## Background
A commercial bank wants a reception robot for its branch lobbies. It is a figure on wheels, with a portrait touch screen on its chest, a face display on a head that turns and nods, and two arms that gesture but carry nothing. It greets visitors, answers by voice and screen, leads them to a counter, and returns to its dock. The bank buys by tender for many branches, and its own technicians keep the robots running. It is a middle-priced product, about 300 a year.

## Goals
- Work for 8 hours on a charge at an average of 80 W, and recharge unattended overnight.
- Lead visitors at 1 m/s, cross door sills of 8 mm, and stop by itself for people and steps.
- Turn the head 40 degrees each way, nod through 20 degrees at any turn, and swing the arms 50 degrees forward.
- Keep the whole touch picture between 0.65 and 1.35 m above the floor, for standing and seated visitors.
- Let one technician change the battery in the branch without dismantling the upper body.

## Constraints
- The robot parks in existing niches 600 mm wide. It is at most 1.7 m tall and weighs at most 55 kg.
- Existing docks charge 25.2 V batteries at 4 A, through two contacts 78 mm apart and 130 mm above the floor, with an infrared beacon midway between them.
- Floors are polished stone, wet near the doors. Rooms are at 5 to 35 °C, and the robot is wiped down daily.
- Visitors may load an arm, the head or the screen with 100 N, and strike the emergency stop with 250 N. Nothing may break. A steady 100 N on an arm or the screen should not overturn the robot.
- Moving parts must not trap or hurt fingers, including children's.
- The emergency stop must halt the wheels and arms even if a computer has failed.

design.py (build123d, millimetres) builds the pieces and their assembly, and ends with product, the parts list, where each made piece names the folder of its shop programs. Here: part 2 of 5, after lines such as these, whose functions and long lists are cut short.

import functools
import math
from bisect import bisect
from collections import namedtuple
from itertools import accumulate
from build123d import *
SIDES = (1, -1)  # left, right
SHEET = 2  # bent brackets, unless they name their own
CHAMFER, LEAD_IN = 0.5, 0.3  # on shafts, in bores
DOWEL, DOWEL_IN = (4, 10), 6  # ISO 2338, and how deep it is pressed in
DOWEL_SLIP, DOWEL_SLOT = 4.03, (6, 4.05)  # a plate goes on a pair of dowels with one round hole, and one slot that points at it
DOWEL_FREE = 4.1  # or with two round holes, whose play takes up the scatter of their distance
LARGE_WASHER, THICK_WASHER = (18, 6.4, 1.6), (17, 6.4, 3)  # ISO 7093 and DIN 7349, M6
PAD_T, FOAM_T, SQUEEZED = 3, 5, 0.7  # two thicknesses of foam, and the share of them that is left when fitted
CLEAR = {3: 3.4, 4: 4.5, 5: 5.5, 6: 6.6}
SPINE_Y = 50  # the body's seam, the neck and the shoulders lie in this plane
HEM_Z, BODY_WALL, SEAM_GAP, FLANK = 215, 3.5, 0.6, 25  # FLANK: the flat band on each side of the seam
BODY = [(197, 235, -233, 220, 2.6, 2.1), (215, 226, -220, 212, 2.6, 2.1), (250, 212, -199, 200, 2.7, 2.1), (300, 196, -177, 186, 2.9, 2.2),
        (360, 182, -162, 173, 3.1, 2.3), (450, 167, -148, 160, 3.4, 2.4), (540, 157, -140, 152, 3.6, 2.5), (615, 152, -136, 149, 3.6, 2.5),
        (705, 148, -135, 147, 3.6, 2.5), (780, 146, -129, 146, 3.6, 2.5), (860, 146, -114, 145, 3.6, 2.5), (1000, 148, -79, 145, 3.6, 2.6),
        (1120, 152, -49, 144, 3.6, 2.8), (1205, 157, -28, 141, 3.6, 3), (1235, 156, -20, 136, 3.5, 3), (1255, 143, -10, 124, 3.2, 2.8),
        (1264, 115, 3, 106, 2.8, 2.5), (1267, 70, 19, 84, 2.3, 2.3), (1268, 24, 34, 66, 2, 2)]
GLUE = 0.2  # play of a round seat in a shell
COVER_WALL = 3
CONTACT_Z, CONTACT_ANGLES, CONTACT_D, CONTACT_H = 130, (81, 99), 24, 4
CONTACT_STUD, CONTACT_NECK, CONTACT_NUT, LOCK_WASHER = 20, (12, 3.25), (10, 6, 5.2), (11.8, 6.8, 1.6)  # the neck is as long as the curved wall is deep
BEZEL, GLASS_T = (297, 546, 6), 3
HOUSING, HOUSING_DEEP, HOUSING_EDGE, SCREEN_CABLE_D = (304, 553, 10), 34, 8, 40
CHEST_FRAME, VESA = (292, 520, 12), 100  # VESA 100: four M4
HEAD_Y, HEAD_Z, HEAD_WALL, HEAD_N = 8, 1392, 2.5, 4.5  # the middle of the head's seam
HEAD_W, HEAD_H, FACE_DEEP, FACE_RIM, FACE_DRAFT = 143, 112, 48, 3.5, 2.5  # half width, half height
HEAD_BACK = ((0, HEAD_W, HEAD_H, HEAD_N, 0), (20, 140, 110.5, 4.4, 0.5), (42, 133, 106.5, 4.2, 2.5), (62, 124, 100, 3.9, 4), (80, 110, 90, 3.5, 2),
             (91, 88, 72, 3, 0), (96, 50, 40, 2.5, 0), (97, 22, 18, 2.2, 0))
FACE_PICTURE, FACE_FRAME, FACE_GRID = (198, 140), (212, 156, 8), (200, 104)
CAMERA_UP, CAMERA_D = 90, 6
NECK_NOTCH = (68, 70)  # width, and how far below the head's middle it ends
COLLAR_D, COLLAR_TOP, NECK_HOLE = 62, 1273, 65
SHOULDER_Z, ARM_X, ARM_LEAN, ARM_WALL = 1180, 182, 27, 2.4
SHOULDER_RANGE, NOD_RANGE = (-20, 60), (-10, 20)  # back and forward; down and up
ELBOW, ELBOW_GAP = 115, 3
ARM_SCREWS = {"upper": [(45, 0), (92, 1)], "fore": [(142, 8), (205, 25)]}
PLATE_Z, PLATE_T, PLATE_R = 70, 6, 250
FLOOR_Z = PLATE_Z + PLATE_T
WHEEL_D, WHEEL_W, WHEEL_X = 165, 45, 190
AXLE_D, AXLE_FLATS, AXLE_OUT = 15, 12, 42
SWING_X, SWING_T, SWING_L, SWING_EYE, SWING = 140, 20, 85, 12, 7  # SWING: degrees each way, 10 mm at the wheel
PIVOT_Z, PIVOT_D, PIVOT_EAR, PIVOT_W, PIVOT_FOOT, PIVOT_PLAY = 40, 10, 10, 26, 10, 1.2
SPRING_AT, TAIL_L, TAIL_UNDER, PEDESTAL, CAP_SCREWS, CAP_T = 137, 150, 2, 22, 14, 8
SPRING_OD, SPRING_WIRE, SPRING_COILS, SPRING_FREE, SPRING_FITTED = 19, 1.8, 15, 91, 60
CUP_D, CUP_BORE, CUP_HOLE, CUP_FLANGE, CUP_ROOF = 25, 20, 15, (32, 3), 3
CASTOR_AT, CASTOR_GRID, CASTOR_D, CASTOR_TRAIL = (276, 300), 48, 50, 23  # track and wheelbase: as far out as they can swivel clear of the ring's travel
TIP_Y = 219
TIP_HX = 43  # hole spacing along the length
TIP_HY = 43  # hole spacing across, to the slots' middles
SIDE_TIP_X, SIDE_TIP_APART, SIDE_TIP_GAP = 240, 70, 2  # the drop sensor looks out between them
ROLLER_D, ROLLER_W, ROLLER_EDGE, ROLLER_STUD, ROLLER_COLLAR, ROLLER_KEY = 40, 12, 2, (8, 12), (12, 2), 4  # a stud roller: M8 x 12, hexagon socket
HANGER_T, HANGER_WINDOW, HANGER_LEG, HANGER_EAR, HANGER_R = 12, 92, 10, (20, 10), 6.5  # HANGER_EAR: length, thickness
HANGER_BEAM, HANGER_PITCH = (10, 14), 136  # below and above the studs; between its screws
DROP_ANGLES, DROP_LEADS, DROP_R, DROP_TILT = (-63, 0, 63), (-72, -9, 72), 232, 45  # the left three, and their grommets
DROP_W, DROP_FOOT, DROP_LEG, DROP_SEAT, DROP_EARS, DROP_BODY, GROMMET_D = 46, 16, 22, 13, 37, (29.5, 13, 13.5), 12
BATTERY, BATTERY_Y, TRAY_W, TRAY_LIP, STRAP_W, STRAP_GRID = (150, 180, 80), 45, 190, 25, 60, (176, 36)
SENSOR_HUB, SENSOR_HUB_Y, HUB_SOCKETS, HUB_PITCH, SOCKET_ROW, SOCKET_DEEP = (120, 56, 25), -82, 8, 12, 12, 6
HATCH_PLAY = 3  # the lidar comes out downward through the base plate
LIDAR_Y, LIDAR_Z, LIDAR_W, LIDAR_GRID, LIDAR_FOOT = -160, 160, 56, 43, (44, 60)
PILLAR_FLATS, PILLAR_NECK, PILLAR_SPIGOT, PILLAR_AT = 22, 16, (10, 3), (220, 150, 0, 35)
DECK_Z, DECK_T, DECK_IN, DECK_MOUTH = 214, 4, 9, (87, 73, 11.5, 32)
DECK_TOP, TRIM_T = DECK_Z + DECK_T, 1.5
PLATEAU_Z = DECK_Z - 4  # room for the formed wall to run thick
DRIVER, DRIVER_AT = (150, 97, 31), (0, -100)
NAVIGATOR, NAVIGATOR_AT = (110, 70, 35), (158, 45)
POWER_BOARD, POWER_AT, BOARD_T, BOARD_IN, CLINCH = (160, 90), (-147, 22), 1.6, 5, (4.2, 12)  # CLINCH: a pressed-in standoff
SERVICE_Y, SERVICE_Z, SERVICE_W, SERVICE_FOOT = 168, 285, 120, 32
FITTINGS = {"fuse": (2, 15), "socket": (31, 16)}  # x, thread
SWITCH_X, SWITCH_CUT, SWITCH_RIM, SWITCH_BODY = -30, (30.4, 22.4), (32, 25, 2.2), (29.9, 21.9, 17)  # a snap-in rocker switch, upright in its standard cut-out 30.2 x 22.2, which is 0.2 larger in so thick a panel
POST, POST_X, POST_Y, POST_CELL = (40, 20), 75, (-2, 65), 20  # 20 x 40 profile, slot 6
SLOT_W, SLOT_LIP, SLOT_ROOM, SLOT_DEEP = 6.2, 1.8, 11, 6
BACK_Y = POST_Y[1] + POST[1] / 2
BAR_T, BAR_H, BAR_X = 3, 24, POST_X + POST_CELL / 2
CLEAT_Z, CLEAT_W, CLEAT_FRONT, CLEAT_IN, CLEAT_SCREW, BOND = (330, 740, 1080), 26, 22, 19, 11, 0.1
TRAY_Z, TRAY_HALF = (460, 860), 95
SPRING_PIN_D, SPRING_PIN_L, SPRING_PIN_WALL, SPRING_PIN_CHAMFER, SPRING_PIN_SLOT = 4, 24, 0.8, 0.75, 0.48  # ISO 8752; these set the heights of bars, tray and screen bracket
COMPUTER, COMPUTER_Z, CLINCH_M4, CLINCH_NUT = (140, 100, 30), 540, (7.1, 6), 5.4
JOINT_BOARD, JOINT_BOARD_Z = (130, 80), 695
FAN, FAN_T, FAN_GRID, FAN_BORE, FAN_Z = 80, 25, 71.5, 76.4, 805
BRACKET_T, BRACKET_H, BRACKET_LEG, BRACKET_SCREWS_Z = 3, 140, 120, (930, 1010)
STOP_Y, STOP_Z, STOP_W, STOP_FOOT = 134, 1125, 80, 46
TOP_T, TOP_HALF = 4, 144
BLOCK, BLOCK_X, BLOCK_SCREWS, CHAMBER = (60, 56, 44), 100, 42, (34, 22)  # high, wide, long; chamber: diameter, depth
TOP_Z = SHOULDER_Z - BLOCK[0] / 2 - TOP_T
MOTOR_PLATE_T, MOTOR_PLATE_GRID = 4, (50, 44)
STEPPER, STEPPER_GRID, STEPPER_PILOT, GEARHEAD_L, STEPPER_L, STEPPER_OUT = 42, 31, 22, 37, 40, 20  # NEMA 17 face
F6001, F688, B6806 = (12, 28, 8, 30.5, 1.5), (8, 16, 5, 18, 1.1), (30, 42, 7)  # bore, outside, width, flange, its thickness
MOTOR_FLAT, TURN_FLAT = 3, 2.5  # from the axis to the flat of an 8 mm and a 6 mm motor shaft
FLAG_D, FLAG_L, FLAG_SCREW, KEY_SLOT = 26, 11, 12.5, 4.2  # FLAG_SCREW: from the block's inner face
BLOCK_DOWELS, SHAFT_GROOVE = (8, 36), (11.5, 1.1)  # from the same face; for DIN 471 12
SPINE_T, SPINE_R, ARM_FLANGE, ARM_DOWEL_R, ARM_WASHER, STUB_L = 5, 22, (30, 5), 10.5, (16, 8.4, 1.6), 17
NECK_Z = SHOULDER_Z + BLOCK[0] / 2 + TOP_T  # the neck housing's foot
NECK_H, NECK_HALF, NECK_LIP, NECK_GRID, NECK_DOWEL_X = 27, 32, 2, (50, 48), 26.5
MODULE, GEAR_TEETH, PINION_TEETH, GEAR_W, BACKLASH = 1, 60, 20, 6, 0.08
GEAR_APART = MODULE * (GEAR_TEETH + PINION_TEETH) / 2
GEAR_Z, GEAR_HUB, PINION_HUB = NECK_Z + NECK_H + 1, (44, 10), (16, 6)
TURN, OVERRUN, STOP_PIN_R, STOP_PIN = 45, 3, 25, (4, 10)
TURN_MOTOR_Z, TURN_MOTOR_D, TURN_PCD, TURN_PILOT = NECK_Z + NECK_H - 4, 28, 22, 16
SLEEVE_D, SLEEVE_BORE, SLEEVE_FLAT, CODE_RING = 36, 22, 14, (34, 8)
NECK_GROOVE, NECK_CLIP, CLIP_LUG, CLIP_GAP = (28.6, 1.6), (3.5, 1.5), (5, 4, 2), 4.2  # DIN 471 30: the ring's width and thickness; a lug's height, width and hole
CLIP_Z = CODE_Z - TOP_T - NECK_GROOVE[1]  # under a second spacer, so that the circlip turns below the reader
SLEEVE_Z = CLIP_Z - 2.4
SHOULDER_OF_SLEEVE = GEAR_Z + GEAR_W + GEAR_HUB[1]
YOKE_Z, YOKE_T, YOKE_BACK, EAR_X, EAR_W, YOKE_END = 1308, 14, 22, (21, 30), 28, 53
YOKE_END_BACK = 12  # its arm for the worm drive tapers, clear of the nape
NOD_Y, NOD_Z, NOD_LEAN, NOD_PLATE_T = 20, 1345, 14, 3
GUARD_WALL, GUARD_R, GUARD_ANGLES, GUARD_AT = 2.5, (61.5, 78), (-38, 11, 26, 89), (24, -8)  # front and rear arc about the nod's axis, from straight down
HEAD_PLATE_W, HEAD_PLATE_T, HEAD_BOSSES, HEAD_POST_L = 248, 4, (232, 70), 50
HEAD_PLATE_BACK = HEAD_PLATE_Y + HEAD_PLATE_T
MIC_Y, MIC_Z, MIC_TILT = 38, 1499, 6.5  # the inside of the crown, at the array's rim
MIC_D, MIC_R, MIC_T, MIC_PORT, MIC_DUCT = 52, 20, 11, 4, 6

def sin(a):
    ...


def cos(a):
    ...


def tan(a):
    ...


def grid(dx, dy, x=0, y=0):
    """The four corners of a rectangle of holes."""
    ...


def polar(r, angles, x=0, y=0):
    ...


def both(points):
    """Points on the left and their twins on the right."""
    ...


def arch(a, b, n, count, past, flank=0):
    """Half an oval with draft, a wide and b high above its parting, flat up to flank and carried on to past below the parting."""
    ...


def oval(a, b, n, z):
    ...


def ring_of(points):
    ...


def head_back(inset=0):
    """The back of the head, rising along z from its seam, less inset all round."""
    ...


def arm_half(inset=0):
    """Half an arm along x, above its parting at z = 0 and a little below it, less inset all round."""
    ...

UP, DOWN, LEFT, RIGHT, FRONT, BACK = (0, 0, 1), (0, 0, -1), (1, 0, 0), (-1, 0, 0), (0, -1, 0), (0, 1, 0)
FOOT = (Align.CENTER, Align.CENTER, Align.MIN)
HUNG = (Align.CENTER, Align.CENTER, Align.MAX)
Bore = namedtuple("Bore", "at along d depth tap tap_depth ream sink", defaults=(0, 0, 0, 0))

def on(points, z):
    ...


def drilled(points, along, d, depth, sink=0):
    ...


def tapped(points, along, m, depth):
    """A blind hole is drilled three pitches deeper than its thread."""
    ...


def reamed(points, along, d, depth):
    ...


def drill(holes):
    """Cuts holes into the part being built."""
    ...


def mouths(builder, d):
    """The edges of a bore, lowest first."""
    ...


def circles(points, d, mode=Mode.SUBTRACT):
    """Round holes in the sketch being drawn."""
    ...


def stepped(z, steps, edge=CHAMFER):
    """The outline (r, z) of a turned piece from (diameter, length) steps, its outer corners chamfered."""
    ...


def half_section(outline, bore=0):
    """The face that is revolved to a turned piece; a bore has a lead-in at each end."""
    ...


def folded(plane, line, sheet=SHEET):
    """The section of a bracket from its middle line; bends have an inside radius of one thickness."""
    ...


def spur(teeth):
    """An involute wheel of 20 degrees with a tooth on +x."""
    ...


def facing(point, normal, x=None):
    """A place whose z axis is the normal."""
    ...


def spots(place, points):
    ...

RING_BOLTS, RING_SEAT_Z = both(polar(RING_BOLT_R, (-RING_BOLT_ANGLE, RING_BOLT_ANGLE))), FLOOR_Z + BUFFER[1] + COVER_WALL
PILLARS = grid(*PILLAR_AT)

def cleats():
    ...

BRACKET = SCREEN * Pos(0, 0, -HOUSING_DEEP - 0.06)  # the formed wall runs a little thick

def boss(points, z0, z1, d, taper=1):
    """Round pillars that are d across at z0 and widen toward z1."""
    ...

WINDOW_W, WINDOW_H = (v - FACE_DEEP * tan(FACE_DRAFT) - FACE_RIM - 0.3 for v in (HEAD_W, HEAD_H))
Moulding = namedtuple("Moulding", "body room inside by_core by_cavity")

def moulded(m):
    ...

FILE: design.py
def back_moulding():
    """y points down here, so the neck's notch lies at +y."""
    wells, floor = grid(*FACE_GRID), HEAD_PLATE_BACK + HEAD_POST_L - HEAD_Y
    with BuildPart() as notch:
        with BuildSketch(Plane.XY.offset(-1)):
            with Locations((0, NECK_NOTCH[1])):
                RectangleRounded(NECK_NOTCH[0], HEAD_H, 8, align=(Align.CENTER, Align.MIN))
        extrude(amount=HEAD_BACK[-1][0] + 2, taper=1)
    return Moulding(head_back(), head_back(HEAD_WALL), [boss(wells, floor, 110, 11)], [notch.part],
                    [boss(wells, floor + HEAD_WALL, 110, 7), boss(wells, floor, floor + HEAD_WALL + 1, CLEAR[3])])


MIC_HOLES = drilled([(x, -HEAD_H - 1, z) for x, z in polar(MIC_R, range(0, 360, 60), 0, MIC_Y - HEAD_Y)], BACK, MIC_PORT, 12)


def make_head_back():
    with BuildPart() as shell:
        add(moulded(back_moulding()))
        drill(MIC_HOLES)
    return shell.part


def make_face_window():
    with BuildPart() as window:
        with BuildSketch():
            make_face(ring_of(oval(WINDOW_W, WINDOW_H, HEAD_N, 0)).edges())
            RectangleRounded(FACE_PICTURE[0] + 0.6, FACE_PICTURE[1] + 0.6, 1, mode=Mode.SUBTRACT)
            circles([(0, CAMERA_UP)], CAMERA_D + GLUE)
        extrude(amount=-GLASS_T)
    return window.part


# ================================================================ arms: x down the upper arm, y forward
def arm_moulding(part, inner):
    """One half of the upper arm or forearm, above its parting. Screws enter from the half that faces the body."""
    screws, seat, out = ARM_SCREWS[part], SPINE_T / 2, 1 if part == "upper" else -1
    with BuildPart() as body:
        add(arm_half())
        split(bisect_by=Plane.XY)
    with BuildPart() as beyond:
        with BuildSketch(Plane.XZ):
            edge = ELBOW - out * ELBOW_GAP / 2
            Polygon((edge + out * 0.4, -1), (edge + out * 200, -1), (edge + out * 200, 40), (edge - out * 0.4, 40), align=None)
        extrude(amount=100, both=True)
    if not inner:
        return Moulding(body.part, arm_half(ARM_WALL), [boss(screws, seat, 30, 6)],
                        [boss(screws, seat - 1, 8, 3.4, -0.5), boss(screws, 8, 18.4, 2.4, -0.5)], [beyond.part])
    shaft = [boss([(0, 0)], 12, 30, 17)] if part == "upper" else []
    return Moulding(body.part, arm_half(ARM_WALL), [boss(screws, seat, 30, 10)], [],
                    [beyond.part, *shaft, boss(screws, seat + 2, 30, 6.5), boss(screws, seat, seat + 3, 3.2)])


@functools.cache
def arm_shell(part, inner):
    return moulded(arm_moulding(part, inner))


def mirrored(shape):
    with BuildPart() as twin:
        add(shape)
        mirror(about=Plane.XY, mode=Mode.REPLACE)
    return twin.part


def make_left_upper_arm_inner():
    return arm_shell("upper", True)


def make_right_upper_arm_inner():
    return mirrored(arm_shell("upper", True))


def make_right_upper_arm_outer():
    return arm_shell("upper", False)


def make_left_upper_arm_outer():
    return mirrored(arm_shell("upper", False))


def make_left_forearm_inner():
    return arm_shell("fore", True)


def make_right_forearm_inner():
    return mirrored(arm_shell("fore", True))


def make_right_forearm_outer():
    return arm_shell("fore", False)


def make_left_forearm_outer():
    return mirrored(arm_shell("fore", False))


# ================================================================ chassis
AXLE_Z = WHEEL_D / 2 - PIVOT_Z  # from the swing arm's pivot, as all places on the arm
ARM_OVER = AXLE_Z + AXLE_FLATS / 2 - 0.2  # the cap stops short of the arm, so that it squeezes the axle's flats
PIVOT_DOWN, PIVOT_HALF = PLATE_Z - PIVOT_Z, SWING_T / 2 + PIVOT_PLAY + PIVOT_EAR
NOSE_Z = (PIVOT_DOWN - PIVOT_FOOT - SWING_EYE * sin(SWING)) / cos(SWING)  # meets the pivot block when the wheel is right down
TAIL_Z = (PIVOT_DOWN - CUP_FLANGE[1] - TAIL_L * sin(SWING)) / cos(SWING)  # meets the spring cup when it is right up
PIVOTS = [Pos(s * SWING_X, -SWING_L, PLATE_Z) * Rot(180, 0, 0) for s in SIDES]
PIVOT_FEET, PIVOT_DOWELS = both([(PIVOT_HALF - PIVOT_EAR / 2, 0)]), [(s * 6, s * 7) for s in SIDES]
CASTORS, TIP_CASTORS = grid(*CASTOR_AT), [(0, -TIP_Y), (0, TIP_Y)]
CASTOR_SCREWS = [p for c in CASTORS for p in polar(CASTOR_GRID * cos(45), range(0, 360, 90), *c)] + [p for c in TIP_CASTORS for p in grid(TIP_HY, TIP_HX, *c)]
ROLLER_MID = ROLLER_COLLAR[1] + ROLLER_W / 2  # from the hanger's face
HANGER_X, HANGER_DOWN = SIDE_TIP_X - ROLLER_MID - HANGER_T / 2, PLATE_Z - SIDE_TIP_GAP - ROLLER_D / 2
HANGERS = [Rot(0, 0, 90 - s * 90) * Pos(HANGER_X, 0, PLATE_Z) for s in SIDES]  # x looks outward
HANGER_FEET, HANGER_DOWELS = ([(0, s * apart / 2) for s in SIDES] for apart in (HANGER_PITCH, HANGER_WINDOW + HANGER_LEG))
HANGER_STUDS = [(HANGER_T / 2, s * SIDE_TIP_APART / 2, -HANGER_DOWN) for s in SIDES]
HANGER_SCREWS = [p[:2] for hanger in HANGERS for p in spots(hanger, HANGER_FEET)]
PIVOT_SCREWS = [p[:2] for pivot in PIVOTS for p in spots(pivot, PIVOT_FEET)]
SPRING_CUPS = both([(SWING_X, SPRING_AT - SWING_L)])
STRAP_SCREWS = grid(*STRAP_GRID, 0, BATTERY_Y)
LIDAR_BACK = LIDAR_Y + LIDAR_W / 2 + 12
LIDAR_FEET = both([(LIDAR_FOOT[0] / 2 - 4, LIDAR_BACK + LIDAR_FOOT[1] / 2)])
LIDAR_HATCH = (LIDAR_Y - LIDAR_W / 2 - HATCH_PLAY, LIDAR_BACK + SHEET + HATCH_PLAY)  # from and to y
DROPS = [Rot(0, 0, 90 - s * (90 - a)) * Pos(DROP_R, 0, PLATE_Z) for a in DROP_ANGLES for s in SIDES]  # x looks outward
DROP_FEET = [(DROP_FOOT - 5.5, s * 10) for s in SIDES]
DROP_SCREWS = [p[:2] for drop in DROPS for p in spots(drop, DROP_FEET)]
DROP_HOLES = both(polar(DROP_R + 2, DROP_LEADS))


def box_screws(size):
    """A cased unit is screwed down by a flange at each end."""
    return grid(size[0] - 10, size[1] - 20)


SENSOR_HUB_SCREWS = [(x, y + SENSOR_HUB_Y) for x, y in box_screws(SENSOR_HUB)]
PLATE_HOLES = ([h for points, m in ((CASTOR_SCREWS + RING_BOLTS, 6), (HANGER_SCREWS, 5), (STRAP_SCREWS + LIDAR_FEET + SENSOR_HUB_SCREWS, 4), (DROP_SCREWS, 3)) for h in tapped(on(points, PLATE_T), DOWN, m, PLATE_T + 2)]
               + reamed([(*p[:2], 0) for pivot in PIVOTS for p in spots(pivot, PIVOT_DOWELS)], UP, DOWEL_FREE, PLATE_T + 2) + reamed(on(SPRING_CUPS, 0), UP, CUP_D, PLATE_T + 2)
               + reamed([(*p[:2], 0) for hanger in HANGERS for p in spots(hanger, HANGER_DOWELS)], UP, DOWEL_FREE, PLATE_T + 2))


def make_base_plate():
    with BuildPart() as plate:
        with BuildSketch():
            Circle(PLATE_R)
            with BuildSketch(mode=Mode.SUBTRACT) as wells:  # for the wheel, its arm and its cable
                for x, width, length in ((WHEEL_X, WHEEL_W + 9, WHEEL_D + 19), (SWING_X + 6, SWING_T + 28, 2 * PEDESTAL + 16), (SWING_X - 26, 28, 24)):
                    with Locations(*both([(x, 0)])):
                        Rectangle(width, length)
                fillet(wells.vertices(), 4)
            with Locations((0, sum(LIDAR_HATCH) / 2)):
                RectangleRounded(LIDAR_W + 2 * HATCH_PLAY, LIDAR_HATCH[1] - LIDAR_HATCH[0], 4, mode=Mode.SUBTRACT)
            circles(PILLARS, PILLAR_SPIGOT[0] + 0.2)
            circles(PIVOT_SCREWS, CLEAR[5])
            circles(DROP_HOLES, GROMMET_D)
        extrude(amount=PLATE_T)
        drill(PLATE_HOLES)
    return plate.part


CAP_POINTS = [(0, SWING_L + s * CAP_SCREWS) for s in SIDES]
SWING_ARM_HOLES = reamed([(SWING_T / 2, 0, 0)], RIGHT, PIVOT_D + 2, SWING_T + 2) + tapped(on(CAP_POINTS, ARM_OVER), DOWN, 6, 14) + tapped([(0, SPRING_AT, TAIL_Z)], DOWN, 8, 13)


def make_swing_arm():
    """A beam under the base plate, with a pedestal that rises through it to the axle."""
    hollows = [(2 * SWING_EYE, SWING_EYE), (SWING_L - PEDESTAL, SWING_EYE), (SWING_L + PEDESTAL, TAIL_Z)]
    with BuildPart() as arm:
        with BuildSketch(Plane.YZ) as side:
            with BuildLine():
                CenterArc((0, 0), SWING_EYE, 180, 90)
                Polyline((0, -SWING_EYE), (TAIL_L, TAIL_UNDER), (TAIL_L, TAIL_Z), hollows[2], (SWING_L + PEDESTAL, ARM_OVER), (SWING_L - PEDESTAL, ARM_OVER),
                         hollows[1], hollows[0], (-SWING_EYE, NOSE_Z), (-SWING_EYE, 0))
            make_face()
            fillet([side.vertices().sort_by_distance((*p, 0))[0] for p in hollows], 8)
            with Locations((SWING_L, AXLE_Z - AXLE_FLATS / 2)):  # seat for the axle's flats
                RectangleRounded(AXLE_D + 0.1, 2 * AXLE_D, 3.2, align=(Align.CENTER, Align.MIN), mode=Mode.SUBTRACT)
        extrude(amount=SWING_T / 2, both=True)
        drill(SWING_ARM_HOLES)
    return arm.part


def make_axle_cap():
    with BuildPart() as cap:
        with BuildSketch():
            RectangleRounded(SWING_T, 2 * PEDESTAL + 4, 3)
            circles([(0, s * CAP_SCREWS) for s in SIDES], CLEAR[6])
        extrude(amount=CAP_T)
    return cap.part


PIVOT_BLOCK_HOLES = (reamed([(PIVOT_HALF, 0, PIVOT_DOWN)], RIGHT, PIVOT_D, 2 * PIVOT_HALF + 2) + tapped(on(PIVOT_FEET, 0), UP, 5, 12)
                     + reamed(on(PIVOT_DOWELS, 0), UP, DOWEL[0], PIVOT_FOOT + 2))


def make_pivot_block():
    """It hangs under the base plate; its two dowels set the wheel's toe."""
    with BuildPart() as block:
        Box(2 * PIVOT_HALF, PIVOT_W, PIVOT_DOWN + SWING_EYE, align=FOOT)
        with Locations((0, 0, PIVOT_FOOT)):
            Box(SWING_T + 2 * PIVOT_PLAY, PIVOT_W, PIVOT_DOWN + SWING_EYE, align=FOOT, mode=Mode.SUBTRACT)
        drill(PIVOT_BLOCK_HOLES)
    return block.part


PIVOT_PIN = stepped(-3, [(14, 3), (PIVOT_D - 0.05, 2 * PIVOT_HALF + 0.2), (8, 1.05), (PIVOT_D - 0.05, 2.5)], 0.4)  # groove for DIN 6799 8


def make_pivot_pin():
    with BuildPart() as pin:
        revolve(half_section(PIVOT_PIN), Axis.Z)
    return pin.part


SPRING_Z = PIVOT_Z + TAIL_Z
CUP_SEAT = SPRING_Z + SPRING_FITTED - PLATE_Z
SPRING_CUP = stepped(-CUP_FLANGE[1], [CUP_FLANGE, (CUP_D + 0.08, CUP_SEAT + CUP_ROOF)])


def make_spring_cup():
    """Guides and seats the wheel spring, which presses its flange against the base plate. A screw's head holds the spring's foot."""
    with BuildPart() as cup:
        revolve(half_section(SPRING_CUP), Axis.Z)
        Hole(CUP_HOLE / 2)
        with Locations((0, 0, CUP_SEAT)):
            Cylinder(CUP_BORE / 2, SPRING_FITTED, align=HUNG, mode=Mode.SUBTRACT)
        chamfer(mouths(cup, CUP_BORE)[0], LEAD_IN)
    return cup.part


def make_wheel_spring():
    return tube(SPRING_OD, SPRING_OD - 2 * SPRING_WIRE, SPRING_FITTED)


DROP_FACE = Pos(0, 0, -SHEET / 2) * facing((-DROP_SEAT * cos(DROP_TILT), 0, -DROP_SEAT * sin(DROP_TILT)), (sin(DROP_TILT), 0, -cos(DROP_TILT)), BACK) * Pos(0, 0, SHEET / 2)
DROP_EAR_HOLES = both([(DROP_EARS / 2, 0)])


def make_drop_bracket():
    z = -SHEET / 2
    with BuildPart() as bracket:
        extrude(folded(Plane.XZ, [(DROP_FOOT, z), (0, z), *polar(DROP_LEG, [180 + DROP_TILT], 0, z)]), amount=DROP_W / 2, both=True)
        drill(drilled(on(DROP_FEET, 0), DOWN, CLEAR[3], 2 * SHEET) + drilled(spots(DROP_FACE, DROP_EAR_HOLES), -DROP_FACE.z_axis.direction, 2.3, 2 * SHEET))
    return bracket.part


HANGER_HOLES = (tapped(HANGER_STUDS, RIGHT, ROLLER_STUD[0], HANGER_T + 3) + drilled(on(HANGER_FEET, 0), DOWN, CLEAR[5], HANGER_EAR[1] + 1)
                + reamed(on(HANGER_DOWELS, 0), DOWN, DOWEL[0], DOWEL_IN + 2))


def make_side_tip_hanger():
    """A stirrup under the base plate's rim, which passes below the drop sensor and its lead, and carries two side tip wheels."""
    inner, outer = HANGER_WINDOW / 2, HANGER_WINDOW / 2 + HANGER_LEG
    low, high = -HANGER_DOWN - HANGER_BEAM[0], -HANGER_DOWN + HANGER_BEAM[1]
    with BuildPart() as hanger:
        with BuildSketch(Plane.YZ) as side:
            Rectangle(2 * outer, -low, align=(Align.CENTER, Align.MAX))
            Rectangle(2 * (outer + HANGER_EAR[0]), HANGER_EAR[1], align=(Align.CENTER, Align.MAX))
            Rectangle(2 * inner, -high, align=(Align.CENTER, Align.MAX), mode=Mode.SUBTRACT)
            fillet([side.vertices().sort_by_distance((*p, 0))[0] for p in both([(inner, high), (outer, low), (outer, -HANGER_EAR[1])])], HANGER_R)
        extrude(amount=HANGER_T / 2, both=True)
        drill(HANGER_HOLES)
    return hanger.part


def make_battery_tray():
    """Four screws hold it and the strap on the base plate. With the rear cover off, it is lifted over the ring and drawn out between the pillars."""
    half, z = BATTERY[1] / 2 + 2 * SHEET - SHEET / 2, SHEET / 2
    with BuildPart() as tray:
        extrude(folded(Plane.YZ, [(-half, TRAY_LIP), (-half, z), (half, z), (half, TRAY_LIP)]), amount=BATTERY[0] / 2, both=True)
        with BuildSketch():
            RectangleRounded(TRAY_W, STRAP_W, 4)
        extrude(amount=SHEET)
        drill(drilled(on(grid(*STRAP_GRID), SHEET), DOWN, CLEAR[4], 2 * SHEET))
    return tray.part


def make_battery_strap():
    half, z, top = BATTERY[0] / 2 + 0.5 + SHEET / 2, SHEET / 2, BATTERY[2] + SQUEEZED * PAD_T + SHEET / 2
    with BuildPart() as strap:
        extrude(folded(Plane.XZ, [(-TRAY_W / 2, z), (-half, z), (-half, top), (half, top), (half, z), (TRAY_W / 2, z)]), amount=STRAP_W / 2, both=True)
        drill(drilled(on(grid(*STRAP_GRID), SHEET), DOWN, CLEAR[4], 2 * SHEET))
    return strap.part


def make_battery_pad():
    with BuildPart() as pad:
        with BuildSketch():
            RectangleRounded(BATTERY[0] - 20, STRAP_W - 4, 4)
        extrude(amount=PAD_T)
    return pad.part


def make_lidar_bracket():
    z0, z1 = PLATE_Z - SHEET / 2, LIDAR_Z - SHEET / 2
    with BuildPart() as bracket:
        line = [(LIDAR_BACK + LIDAR_FOOT[1] - 16, z0), (LIDAR_BACK, z0), (LIDAR_BACK, z1), (LIDAR_Y - LIDAR_W / 2, z1)]
        extrude(folded(Plane.YZ, line), amount=LIDAR_W / 2, both=True)
        drill(drilled(on(LIDAR_FEET, PLATE_Z), DOWN, CLEAR[4], 2 * SHEET) + drilled(on(grid(LIDAR_GRID, LIDAR_GRID, 0, LIDAR_Y), LIDAR_Z), DOWN, CLEAR[3], 2 * SHEET))
    return bracket.part


PILLAR_L, PILLAR_SHOULDER = DECK_Z - FLOOR_Z, PLATEAU_Z - COVER_WALL - FLOOR_Z
PILLAR = stepped(-PILLAR_SPIGOT[1], [PILLAR_SPIGOT, (PILLAR_FLATS / cos(30), PILLAR_SHOULDER), (PILLAR_NECK, PILLAR_L - PILLAR_SHOULDER), PILLAR_SPIGOT], 0.3)
PILLAR_HOLES = tapped([(0, 0, PILLAR[0][1])], UP, 6, 16) + tapped([(0, 0, PILLAR[-1][1])], DOWN, 6, 16)


def make_deck_pillar():
    """Hexagon bar with a spigot for each plate. The deck bears on its neck, the cover on its shoulder."""
    with BuildPart() as pillar:
        revolve(half_section(PILLAR), Axis.Z)
        with BuildSketch():
            RegularPolygon(PILLAR_FLATS / 2, 6, major_radius=False)
        extrude(amount=2 * PILLAR_L, both=True, mode=Mode.INTERSECT)
        drill(PILLAR_HOLES)
    return pillar.part


CONTACT_THREAD = CONTACT_STUD - CONTACT_NECK[1] - LARGE_WASHER[2]
CONTACT = stepped(-CONTACT_STUD, [(6, CONTACT_THREAD), (4.6, LARGE_WASHER[2]), CONTACT_NECK, (CONTACT_D, CONTACT_H)], 0.8)  # M6, with a relief


def make_charge_contact():
    """Its neck is bonded in the cover. Washer and first nut bottom on the neck, and the lug lies between that nut and a second:
    no pressure that carries current goes through the cover."""
    with BuildPart() as contact:
        revolve(half_section(CONTACT), Axis.Z)
    return contact.part


def board_screws(size):
    return grid(size[0] - 2 * BOARD_IN, size[1] - 2 * BOARD_IN)


JOINT_SCREWS = board_screws(JOINT_BOARD)
POWER_SCREWS = board_screws(POWER_BOARD) + [(5.5, POWER_BOARD[1] / 2 - BOARD_IN)]  # the fifth backs the row of plugs
DRIVER_PLACE = Pos(*DRIVER_AT, DECK_TOP)
NAVIGATOR_PLACE = Pos(*NAVIGATOR_AT, DECK_TOP) * Rot(0, 0, 90)
POWER_PLACE = Pos(*POWER_AT, DECK_TOP) * Rot(0, 0, 90)
POSTS = both([(POST_X, y) for y in POST_Y])
POST_SCREWS = [(x + s * POST_CELL / 2, y) for x, y in POSTS for s in SIDES]
SERVICE_FEET = both([(SERVICE_W / 2 - 14, SERVICE_Y - SERVICE_FOOT + 10)])
DECK_SCREWS = [p[:2] for p in spots(DRIVER_PLACE, box_screws(DRIVER)) + spots(NAVIGATOR_PLACE, box_screws(NAVIGATOR))] + SERVICE_FEET
POWER_POSTS = [p[:2] for p in spots(POWER_PLACE, POWER_SCREWS)]
DECK_HOLES = tapped(on(DECK_SCREWS, DECK_T), DOWN, 4, DECK_T + 2) + drilled(on(POWER_POSTS, DECK_T), DOWN, CLINCH[0], DECK_T + 1)


def make_deck():
    """It carries the column, and closes the skirt from below but for an air gap."""
    _, a, front, back, nf, nb = BODY[1]
    fore = arch(a - DECK_IN, SPINE_Y - front - DECK_IN, nf, 8, 0, FLANK)
    aft = arch(a - DECK_IN, back - SPINE_Y - DECK_IN, nb, 6, 0, FLANK)
    rim = [(x, SPINE_Y + y) for x, y in aft] + [(-x, SPINE_Y - y) for x, y in fore[1:]]
    with BuildPart() as deck:
        with BuildSketch():
            with BuildLine():
                for k in range(0, len(rim) - 2, 2):
                    ThreePointArc(*rim[k : k + 3])
            make_face()
            with Locations((0, DECK_MOUTH[3])):
                RectangleRounded(*DECK_MOUTH[:3], mode=Mode.SUBTRACT)
            circles(PILLARS, PILLAR_SPIGOT[0] + 0.2)
            circles(POST_SCREWS, CLEAR[5])
        extrude(amount=DECK_T)
        drill(DECK_HOLES)
    return deck.part


def make_service_panel():
    y, z = SERVICE_Y - SHEET / 2, DECK_TOP + SHEET / 2
    with BuildPart() as panel:
        extrude(folded(Plane.YZ, [(SERVICE_Y - SERVICE_FOOT, z), (y, z), (y, SERVICE_Z + 30)]), amount=SERVICE_W / 2, both=True)
        drill(drilled(on(SERVICE_FEET, DECK_TOP + SHEET), DOWN, CLEAR[4], 2 * SHEET))
        for x, thread in FITTINGS.values():
            drill(drilled([(x, SERVICE_Y, SERVICE_Z)], FRONT, thread + 0.3, 2 * SHEET))
        with Locations((SWITCH_X, y, SERVICE_Z)):
            Box(SWITCH_CUT[1], 2 * SHEET, SWITCH_CUT[0], mode=Mode.SUBTRACT)
    return panel.part


def circuit_board(size, screws):
    with BuildPart() as board:
        with BuildSketch():
            RectangleRounded(*size, 3)
            circles(screws, 3.2)
        extrude(amount=BOARD_T)
    return board.part


def make_power_board():
    return circuit_board(POWER_BOARD, POWER_SCREWS)


def make_joint_board():
    return circuit_board(JOINT_BOARD, JOINT_SCREWS)


# ================================================================ column
POST_L = TOP_Z - DECK_TOP
BRACKET_PIN_Z = sum(BRACKET_SCREWS_Z) / 2
POST_HOLES = ([h for z, way in ((0, UP), (POST_L, DOWN)) for h in tapped(on(both([(POST_CELL / 2, 0)]), z), way, 5, 14)]
              + drilled([(0, POST[1] / 2, z - DECK_TOP) for z in CLEAT_Z], FRONT, SPRING_PIN_D, POST[1] + 1)
              + drilled([(POST[0] / 2, 0, BRACKET_PIN_Z - DECK_TOP)], RIGHT, SPRING_PIN_D, POST[0] / 2 - 1.5))

def post_section():
    """20 x 40 profile with six slots 6, two screw ports and a hollow web."""
    w, r, face = SLOT_W / 2, SLOT_ROOM / 2, POST_CELL / 2
    slot = [(w, face + 1), (w, face - SLOT_LIP), (r, face - SLOT_LIP), (r, face - 3.2), (r - SLOT_DEEP + 3.2, face - SLOT_DEEP)]
    with BuildSketch() as section:
        RectangleRounded(*POST, 1.5)
        with Locations(*[Pos(s * face, 0) * Rot(0, 0, turn) for s in SIDES for turn in (0, 180, -90 * s)]):
            Polygon(*slot, *[(-x, y) for x, y in slot[::-1]], align=None, mode=Mode.SUBTRACT)
        RectangleRounded(5.4, POST[1] - 3.6, 1, mode=Mode.SUBTRACT)
        circles(both([(face, 0)]), 4.2)
    return section.sketch


def make_column_post():
    with BuildPart() as post:
        extrude(post_section(), amount=POST_L)
        drill(POST_HOLES)
    return post.part


def cleat_ears(level):
    """x and z of the screws that hold the two cleats of one level."""
    return [(p.X, p.Z) for c in cleats()[2 * level : 2 * level + 2] for p in [(c * Pos(-CLEAT_IN, 0, 0)).position]]


def pin_slots(level):
    """In the sketch being drawn: they sit on the rear posts' pins."""
    with Locations(*both([(POST_X, CLEAT_Z[level])])):
        SlotOverall(SPRING_PIN_D + 2, SPRING_PIN_D + 0.2, mode=Mode.SUBTRACT)


def cross_bar(level):
    ears = cleat_ears(level)
    with BuildPart() as bar:
        with BuildSketch():
            with Locations((0, ears[0][1])):
                RectangleRounded(2 * round(ears[0][0] + 8), BAR_H, 4)
            circles(ears, CLEAR[4] + 0.5)
            circles(both([(BAR_X, ears[0][1])]), CLEAR[5])
            pin_slots(level)
        extrude(amount=BAR_T)
    return bar.part


def make_lower_bar():
    return cross_bar(0)


def make_upper_bar():
    return cross_bar(2)


TRAY_PLACE = Plane((0, BACK_Y, 0), x_dir=RIGHT, z_dir=BACK).location  # of the tray and both bars: y up, z to the back
TRAY_SCREWS = both([(BAR_X, TRAY_Z[0] + 15), (BAR_X, TRAY_Z[1] - 15)])
COMPUTER_SCREWS = [(x, y + COMPUTER_Z) for x, y in box_screws(COMPUTER)]
JOINT_POSTS = [(x, y + JOINT_BOARD_Z) for x, y in JOINT_SCREWS]
FAN_SCREWS = grid(FAN_GRID, FAN_GRID, 0, FAN_Z)
TRAY_HOLES = [h for points, d in ((COMPUTER_SCREWS, CLINCH_M4[0]), (FAN_SCREWS, CLINCH_NUT), (JOINT_POSTS, CLINCH[0])) for h in drilled(on(points, BAR_T), DOWN, d, BAR_T + 1)]


def make_board_tray():
    ears = cleat_ears(1)
    with BuildPart() as tray:
        with BuildSketch() as outline:
            with Locations((0, sum(TRAY_Z) / 2)):
                Rectangle(2 * TRAY_HALF, TRAY_Z[1] - TRAY_Z[0])
            with Locations((0, ears[0][1])):
                Rectangle(2 * round(ears[0][0] + 8), BAR_H)
            fillet(outline.vertices(), 4)
            circles(ears, CLEAR[4] + 0.5)
            circles(TRAY_SCREWS, CLEAR[5])
            pin_slots(1)
            circles([(0, FAN_Z)], FAN_BORE)
        extrude(amount=BAR_T)
        drill(TRAY_HOLES)
    return tray.part


BRACKET_X = POST_X + POST[0] / 2
BRACKET_SCREWS = both([(BRACKET_X + BRACKET_T, POST_Y[0], z) for z in BRACKET_SCREWS_Z])


def make_screen_bracket():
    x, z = BRACKET_X + BRACKET_T / 2, -BRACKET_T / 2
    with BuildPart() as bracket:
        extrude(folded(Plane.XZ, [(-x, -BRACKET_LEG), (-x, z), (x, z), (x, -BRACKET_LEG)], BRACKET_T), amount=BRACKET_H / 2, both=True)
        drill(drilled(on(grid(VESA, VESA), 0), DOWN, CLEAR[4], 2 * BRACKET_T) + drilled([(0, 0, 0)], DOWN, SCREEN_CABLE_D, 2 * BRACKET_T))
        for p in spots(BRACKET.inverse(), BRACKET_SCREWS):
            drill(drilled([p], RIGHT if p[0] > 0 else LEFT, CLEAR[5], 2 * BRACKET_T))
        with BuildSketch(Plane(BRACKET.inverse() * Plane.YZ.location)):  # it slides on to the front posts' pins
            SlotCenterPoint((POST_Y[0] + BRACKET_LEG / 2, BRACKET_PIN_Z), (POST_Y[0] - 1, BRACKET_PIN_Z), SPRING_PIN_D + 0.2)
        extrude(amount=2 * BRACKET_X, both=True, mode=Mode.SUBTRACT)
    return bracket.part


STOP_FEET = both([(STOP_W / 2 - 8, STOP_Y - STOP_FOOT + 10)])


def make_stop_bracket():
    y, z = STOP_Y - SHEET / 2, TOP_Z + TOP_T + SHEET / 2
    with BuildPart() as bracket:
        extrude(folded(Plane.YZ, [(STOP_Y - STOP_FOOT, z), (y, z), (y, STOP_Z - 28)]), amount=STOP_W / 2, both=True)
        drill(drilled(on(STOP_FEET, z + SHEET / 2), DOWN, CLEAR[4], 2 * SHEET) + drilled([(0, STOP_Y, STOP_Z)], FRONT, 22.3, 2 * SHEET))  # 22 mm panel hole
    return bracket.part


# ================================================================ shoulders; z runs outward along their axis
BLOCK_FEET = both([(BLOCK_X + BLOCK[2] / 2, SPINE_Y + s * BLOCK_SCREWS / 2) for s in SIDES])
INNER_PINS, OUTER_PINS = (both([(BLOCK_X + z, SPINE_Y)]) for z in BLOCK_DOWELS)
SHOULDER_PLATE_HOLES = tapped(on(STOP_FEET, TOP_T), DOWN, 4, TOP_T + 2) + reamed(on(INNER_PINS, TOP_T), DOWN, DOWEL_SLIP, TOP_T + 2)


def dowel_slots(points):
    with BuildSketch() as slots:
        with Locations(*points):
            SlotOverall(*DOWEL_SLOT)
    return slots.sketch


def make_shoulder_plate():
    """Each block stands with its inner dowel in a round hole, and its outer one in a slot."""
    with BuildPart() as plate:
        with BuildSketch() as outline:
            with Locations((0, SPINE_Y)):
                Rectangle(2 * TOP_HALF, BLOCK[1])
                Rectangle(2 * BLOCK_X, 2 * (SPINE_Y - POST_Y[0]) + POST[1])
            fillet(outline.vertices(), 5)
            with Locations((0, SPINE_Y)):
                RectangleRounded(80, 70, 10, mode=Mode.SUBTRACT)  # for the cables
            circles(POST_SCREWS + BLOCK_FEET, CLEAR[5])
            add(dowel_slots(OUTER_PINS), mode=Mode.SUBTRACT)
        extrude(amount=TOP_T)
        drill(SHOULDER_PLATE_HOLES)
    return plate.part


SHOULDER_BLOCK_HOLES = ([h for s in SIDES for h in tapped([(s * BLOCK[0] / 2, k * BLOCK_SCREWS / 2, BLOCK[2] / 2) for k in SIDES], (-s, 0, 0), 5, 11)]
                        + [h for s in SIDES for h in reamed([(s * BLOCK[0] / 2, 0, z) for z in BLOCK_DOWELS], (-s, 0, 0), DOWEL[0], DOWEL_IN + 2)]
                        + tapped(on(grid(*MOTOR_PLATE_GRID), 0), UP, 4, 10) + drilled([(0, BLOCK[1] / 2, FLAG_SCREW)], FRONT, 6, 12)
                        + [Bore((0, -BLOCK[1] / 2, FLAG_SCREW), BACK, 7, 16, 8, 14)])  # M8 x 1 for the home sensor


def make_shoulder_block():
    """Top and foot are alike, so that it serves on either side. It takes two dowels in its foot and one in its top."""
    with BuildPart() as block:
        Box(*BLOCK, align=FOOT)
        Cylinder(F6001[1] / 2, BLOCK[2], align=FOOT, mode=Mode.SUBTRACT)  # H7 for both bearings
        Cylinder(CHAMBER[0] / 2, CHAMBER[1], align=FOOT, mode=Mode.SUBTRACT)
        chamfer(mouths(block, F6001[1]), LEAD_IN)
        drill(SHOULDER_BLOCK_HOLES)
    return block.part


MOTOR_PLATE_HOLES = (drilled(on(grid(STEPPER_GRID, STEPPER_GRID), MOTOR_PLATE_T), DOWN, CLEAR[3], MOTOR_PLATE_T + 1, 2.24 * 3)
                     + drilled(on(grid(*MOTOR_PLATE_GRID), MOTOR_PLATE_T), DOWN, CLEAR[4], MOTOR_PLATE_T + 1))


def make_motor_plate():
    with BuildPart() as plate:
        with BuildSketch():
            RectangleRounded(BLOCK[0] - 1, BLOCK[1], 3)
            circles([(0, 0)], STEPPER_PILOT + 0.3)
        extrude(amount=MOTOR_PLATE_T)
        drill(MOTOR_PLATE_HOLES)
    return plate.part


SPINE_AT = ARM_X - BLOCK_X - SPINE_T / 2  # from the block's inner face, as all places on the shaft
JOURNAL_END, GROOVE_AT = BLOCK[2] + F6001[4], CHAMBER[1] - F6001[4] - SHAFT_GROOVE[1]
SHOULDER_SHAFT = stepped(1, [(F6001[0], GROOVE_AT - 1), SHAFT_GROOVE, (F6001[0], JOURNAL_END - GROOVE_AT - SHAFT_GROOVE[1]),
                             (16, SPINE_AT - ARM_FLANGE[1] - JOURNAL_END), ARM_FLANGE, (8, STUB_L)], 0.6)  # M8 at its end
SHOULDER_SHAFT_HOLES = reamed([(0, 0, 1)], UP, 8.05, 17) + reamed([(0, ARM_DOWEL_R, SPINE_AT)], DOWN, DOWEL[0], ARM_FLANGE[1] + 2)


def key_slot():
    with BuildSketch(Plane.XZ.offset(-MOTOR_FLAT)) as slot:
        SlotCenterPoint((0, 0), (0, FLAG_SCREW + 0.5), KEY_SLOT)
    return slot.sketch


def make_shoulder_shaft():
    """The dowel in its flange clocks the arm, and the slot at its end the flag collar, so that homing finds the arm itself."""
    with BuildPart() as shaft:
        revolve(half_section(SHOULDER_SHAFT), Axis.Z)
        extrude(key_slot(), amount=F6001[0], dir=BACK, mode=Mode.SUBTRACT)
        drill(SHOULDER_SHAFT_HOLES)
    return shaft.part


FLAG_AT, FLAG_FLAT = GROOVE_AT - FLAG_L, 10
FLAG = stepped(FLAG_AT, [(FLAG_D, FLAG_L)])
FLAG_HOLES = [Bore((0, FLAG_D / 2, FLAG_SCREW), FRONT, 3.3, 11, 4, 9)]


def make_flag_collar():
    """Its own flat trips the home sensor. It goes on with its set screw half a turn short of home: the tip runs in the shaft's slot,
    and lets the gearhead's shaft in with its flat only. The screw is then tightened through the block."""
    with BuildPart() as collar:
        revolve(half_section(FLAG, F6001[0] + 0.05), Axis.Z)
        with Locations((0, -FLAG_FLAT - 5, FLAG_AT)):
            Box(FLAG_D, 10, FLAG_L, align=FOOT, mode=Mode.SUBTRACT)
        drill(FLAG_HOLES)
    return collar.part


SPINE_SCREWS = ARM_SCREWS["upper"] + ARM_SCREWS["fore"]
SPINE_HOLES = (drilled([(0, 0, SPINE_T / 2)], DOWN, 8.1, SPINE_T + 1) + drilled(on(SPINE_SCREWS, SPINE_T / 2), DOWN, 3.2, SPINE_T + 1)
               + reamed(on(polar(ARM_DOWEL_R, [270 - ARM_LEAN]), SPINE_T / 2), DOWN, DOWEL[0], SPINE_T + 2))


def make_arm_spine():
    x, y = SPINE_SCREWS[-1]
    with BuildPart() as spine:
        with BuildSketch() as outline:
            with BuildLine():
                ThreePointArc((0, SPINE_R), (-SPINE_R, 0), (0, -SPINE_R))
                Polyline((0, -SPINE_R), (ELBOW, -14), (x + 12, y - 6), (x + 6, y + 13), (ELBOW, 20), (0, SPINE_R))
            make_face()
            fillet(outline.vertices().sort_by(Axis.X)[-2:], 6)
        extrude(amount=SPINE_T / 2, both=True)
        drill(SPINE_HOLES)
    return spine.part


# ================================================================ neck; its housing, sleeve, gears, collar, yoke and guard stand on x = y = 0 at their true height
NECK_SCREWS, NECK_DOWELS = grid(*NECK_GRID), both([(NECK_DOWEL_X, 0)])
READER, READER_SCREWS = (26, 22, CODE_RING[1]), both([(9, -35)])
NECK_PLATE_PINS, NECK_PLATE_SLOTS = ([(s * NECK_DOWEL_X, 0), (s * INNER_PINS[0][0], 0)] for s in SIDES)
NECK_PLATE_HOLES = tapped(on(READER_SCREWS, TOP_T), DOWN, 3, TOP_T + 2) + reamed(on(NECK_PLATE_PINS, TOP_T), DOWN, DOWEL_SLIP, TOP_T + 2)


def make_neck_plate():
    """Bridges the shoulder blocks, and retains the neck's bearings. Of the blocks' dowels and of the housing's, the left has a round hole and the right a slot."""
    with BuildPart() as plate:
        with BuildSketch() as outline:
            Rectangle(2 * TOP_HALF, BLOCK[1])
            Rectangle(2 * NECK_HALF + 12, 2 * GEAR_APART)
            fillet(outline.vertices(), 4)
            circles([(0, 0)], B6806[1] - 3.5)
            circles([(0, GEAR_APART)], TURN_MOTOR_D + 2)
            circles(NECK_SCREWS, CLEAR[4])
            circles([(x, y - SPINE_Y) for x, y in BLOCK_FEET], CLEAR[5])
            add(dowel_slots(NECK_PLATE_SLOTS), mode=Mode.SUBTRACT)
        extrude(amount=TOP_T)
        drill(NECK_PLATE_HOLES)
    return plate.part


TURN_MOTOR_SCREWS = polar(TURN_PCD / 2, range(45, 360, 90), 0, GEAR_APART)
NECK_HOUSING_HOLES = (tapped(on(NECK_SCREWS, NECK_Z), UP, 4, 10) + reamed(on(NECK_DOWELS, NECK_Z), UP, DOWEL[0], DOWEL_IN + 2)
                      + drilled(on(TURN_MOTOR_SCREWS, NECK_Z + NECK_H), DOWN, CLEAR[3], 5, 2.24 * 3))
# diameter, y and roof of each bore, all cut from below: H7 for the bearings, their lip, the motor's room, its pilot and its shaft
NECK_BORES = [(B6806[1], 0, NECK_Z + NECK_H - NECK_LIP), (B6806[1] - 3.5, 0, NECK_Z + NECK_H), (TURN_MOTOR_D + 2, GEAR_APART, TURN_MOTOR_Z),
              (TURN_PILOT + 0.1, GEAR_APART, TURN_MOTOR_Z + 2.2), (12, GEAR_APART, NECK_Z + NECK_H)]
STOP_SLOT_DEEP = STOP_PIN[1] - GEAR_W


def make_neck_housing():
    with BuildPart() as housing:
        with BuildSketch(Plane.XY.offset(NECK_Z)):
            with Locations((0, -NECK_HALF)):
                RectangleRounded(2 * NECK_HALF, NECK_HALF + GEAR_APART + 19, 8, align=(Align.CENTER, Align.MIN))
        extrude(amount=NECK_H)
        for d, y, roof in NECK_BORES:
            with Locations((0, y, NECK_Z)):
                Cylinder(d / 2, roof - NECK_Z, align=FOOT, mode=Mode.SUBTRACT)
        chamfer(mouths(housing, B6806[1])[0], LEAD_IN)
        with BuildSketch(Plane.XY.offset(NECK_Z + NECK_H)):  # the stop pin runs here
            SlotArc(CenterArc((0, 0), STOP_PIN_R, -90 - TURN - OVERRUN, 2 * (TURN + OVERRUN)), STOP_PIN[0] + 0.6)
        extrude(amount=-STOP_SLOT_DEEP, mode=Mode.SUBTRACT)
        drill(NECK_HOUSING_HOLES)
    return housing.part


SPACER = stepped(0, [(B6806[1] - 0.1, NECK_H - NECK_LIP - 2 * B6806[2])], 0.3)


def make_bearing_spacer():
    with BuildPart() as spacer:
        revolve(half_section(SPACER, B6806[1] - 4), Axis.Z)
    return spacer.part


SPACER_D, SPACER_BORE = B6806[0] + 3.6, B6806[0] + 0.1  # of those that bear on inner rings only
INNER_SPACER = stepped(0, [(SPACER_D, SPACER[-1][1])], 0.3)


def make_inner_spacer():
    with BuildPart() as spacer:
        revolve(half_section(INNER_SPACER, SPACER_BORE), Axis.Z)
    return spacer.part


CODE_SPACER = stepped(0, [(SPACER_D, TOP_T)], 0.3)


def make_code_spacer():
    """One fills the neck plate's thickness between the lower bearing's inner ring and the code ring; one lies between that and the circlip."""
    with BuildPart() as spacer:
        revolve(half_section(CODE_SPACER, SPACER_BORE), Axis.Z)
    return spacer.part


SLEEVE = stepped(SLEEVE_Z, [(B6806[0], CLIP_Z - SLEEVE_Z), NECK_GROOVE, (B6806[0], SHOULDER_OF_SLEEVE - CLIP_Z - NECK_GROOVE[1]),  # groove for DIN 471 30
                            (SLEEVE_D, YOKE_Z - SHOULDER_OF_SLEEVE), (B6806[0], YOKE_T)])
GEAR_SCREW_Z, YOKE_SCREW_Z, SLEEVE_FLAT_L = SHOULDER_OF_SLEEVE - GEAR_HUB[1] / 2, YOKE_Z + YOKE_T / 2, 7


def make_neck_sleeve():
    with BuildPart() as sleeve:
        revolve(half_section(SLEEVE, SLEEVE_BORE), Axis.Z)
        with Locations(*[(0, SLEEVE_FLAT + 2, z) for z in (GEAR_SCREW_Z, YOKE_SCREW_Z)]):
            Box(SLEEVE_D, 4, SLEEVE_FLAT_L, mode=Mode.SUBTRACT)
    return sleeve.part


SLIDE_BORE = B6806[0] + 0.05
GEAR_BLANK = stepped(GEAR_Z - 1 - NECK_LIP, [(33.5, 1 + NECK_LIP), (MODULE * (GEAR_TEETH + 2), GEAR_W), GEAR_HUB], 0.2)
GEAR_HOLES = [Bore((0, GEAR_HUB[0] / 2, GEAR_SCREW_Z), FRONT, 4.2, 12, 5, 10)] + reamed([(0, -STOP_PIN_R, GEAR_Z + GEAR_W)], DOWN, STOP_PIN[0] - 0.03, GEAR_W + 2)
PINION_SCREW_Z = GEAR_Z + GEAR_W + PINION_HUB[1] / 2
PINION_BLANK = stepped(GEAR_Z, [(MODULE * (PINION_TEETH + 2), GEAR_W), PINION_HUB], 0.2)
PINION_HOLES = [Bore((PINION_HUB[0] / 2, 0, PINION_SCREW_Z), RIGHT, 2.5, 8, 3, 6.5)]


def toothed(blank, bore, teeth, holes):
    with BuildPart() as gear:
        revolve(half_section(blank, bore), Axis.Z)
        with BuildSketch(Plane.XY.offset(GEAR_Z)):
            Circle(MODULE * teeth)
            add(spur(teeth), mode=Mode.SUBTRACT)
        extrude(amount=GEAR_W, mode=Mode.SUBTRACT)
        drill(holes)
    return gear.part


def make_neck_gear():
    return toothed(GEAR_BLANK, SLIDE_BORE, GEAR_TEETH, GEAR_HOLES)


def make_neck_pinion():
    return toothed(PINION_BLANK, 6.03, PINION_TEETH, PINION_HOLES)


COLLAR = stepped(SHOULDER_OF_SLEEVE, [(COLLAR_D, COLLAR_TOP - SHOULDER_OF_SLEEVE)], 1)
COLLAR_BORE, COLLAR_SCREW_Z = SLEEVE_D + 0.1, SHOULDER_OF_SLEEVE + 5
COLLAR_HOLES = [Bore((0, COLLAR_D / 2, COLLAR_SCREW_Z), FRONT, 3.3, 17, 4, 14.5)]


def make_neck_collar():
    """Closes the body round the neck."""
    with BuildPart() as collar:
        revolve(half_section(COLLAR, COLLAR_BORE), Axis.Z)
        drill(COLLAR_HOLES)
    return collar.part


NOD = NOD_Y - SPINE_Y
NOD_PLATE_FEET = [(y, YOKE_SCREW_Z) for y in (NOD + 2, YOKE_END_BACK - 8)]
NOD_ENCODER_SCREWS = [(NOD + s * 9, NOD_Z - 14) for s in SIDES]
NOD_STOP = (0, NOD - EAR_W / 2, YOKE_SCREW_Z)  # a screw here ends the downward nod
NOD_STOP_OUT = (NOD_Y - HEAD_PLATE_BACK) / cos(OVERRUN - NOD_RANGE[0]) - (NOD_Z - YOKE_SCREW_Z + 4) * tan(OVERRUN - NOD_RANGE[0]) - EAR_W / 2
YOKE_HOLES = (reamed([(EAR_X[1], NOD, NOD_Z)], RIGHT, F688[1], 2 * EAR_X[1] + 2) + [Bore((0, YOKE_BACK, YOKE_SCREW_Z), FRONT, 4.2, 11, 5, 9)]
              + tapped([(YOKE_END, *p) for p in NOD_PLATE_FEET], RIGHT, 4, 10) + tapped([(-EAR_X[1], *p) for p in NOD_ENCODER_SCREWS], LEFT, 3, EAR_X[1] - EAR_X[0] + 1)
              + tapped([NOD_STOP], BACK, 5, 18) + drilled(on(both([GUARD_AT]), YOKE_Z + YOKE_T), DOWN, 3.2, YOKE_T + 1))


def make_neck_yoke():
    with BuildPart() as yoke:
        with BuildSketch(Plane.XY.offset(YOKE_Z)) as foot:
            front = NOD - EAR_W / 2
            Polygon((-EAR_X[1], front), (YOKE_END, front), (YOKE_END, YOKE_END_BACK), (YOKE_BACK / 2, YOKE_BACK), (-EAR_X[1], YOKE_BACK), align=None)
            fillet(foot.vertices().group_by(Axis.Y)[-1].sort_by(Axis.X)[0], 12)
            Circle(SLIDE_BORE / 2, mode=Mode.SUBTRACT)
        extrude(amount=YOKE_T)
        chamfer(mouths(yoke, SLIDE_BORE)[0], LEAD_IN)
        with Locations(*both([(sum(EAR_X) / 2, NOD, YOKE_Z)])):
            Box(EAR_X[1] - EAR_X[0], EAR_W, NOD_Z + EAR_W / 2 - YOKE_Z, align=FOOT)
        drill(YOKE_HOLES)
    return yoke.part


def guard_sector(inset=0):
    """In y and z: two arcs about the nod's axis, the front one inside the head's chin, the rear one inside its nape."""
    a, b, c, d = GUARD_ANGLES
    at = lambda k, angle: polar(GUARD_R[k] - inset, [angle - 90], NOD, NOD_Z)[0]
    with BuildSketch(Plane.YZ) as sector:
        with BuildLine():
            ThreePointArc(at(0, a - inset), at(0, 0), at(0, b))
            Line(at(0, b), at(1, c))
            ThreePointArc(at(1, c), at(1, (c + d) / 2), at(1, d + inset))
            Polyline(at(1, d + inset), (NOD, NOD_Z), at(0, a - inset))
        make_face()
    return sector.sketch
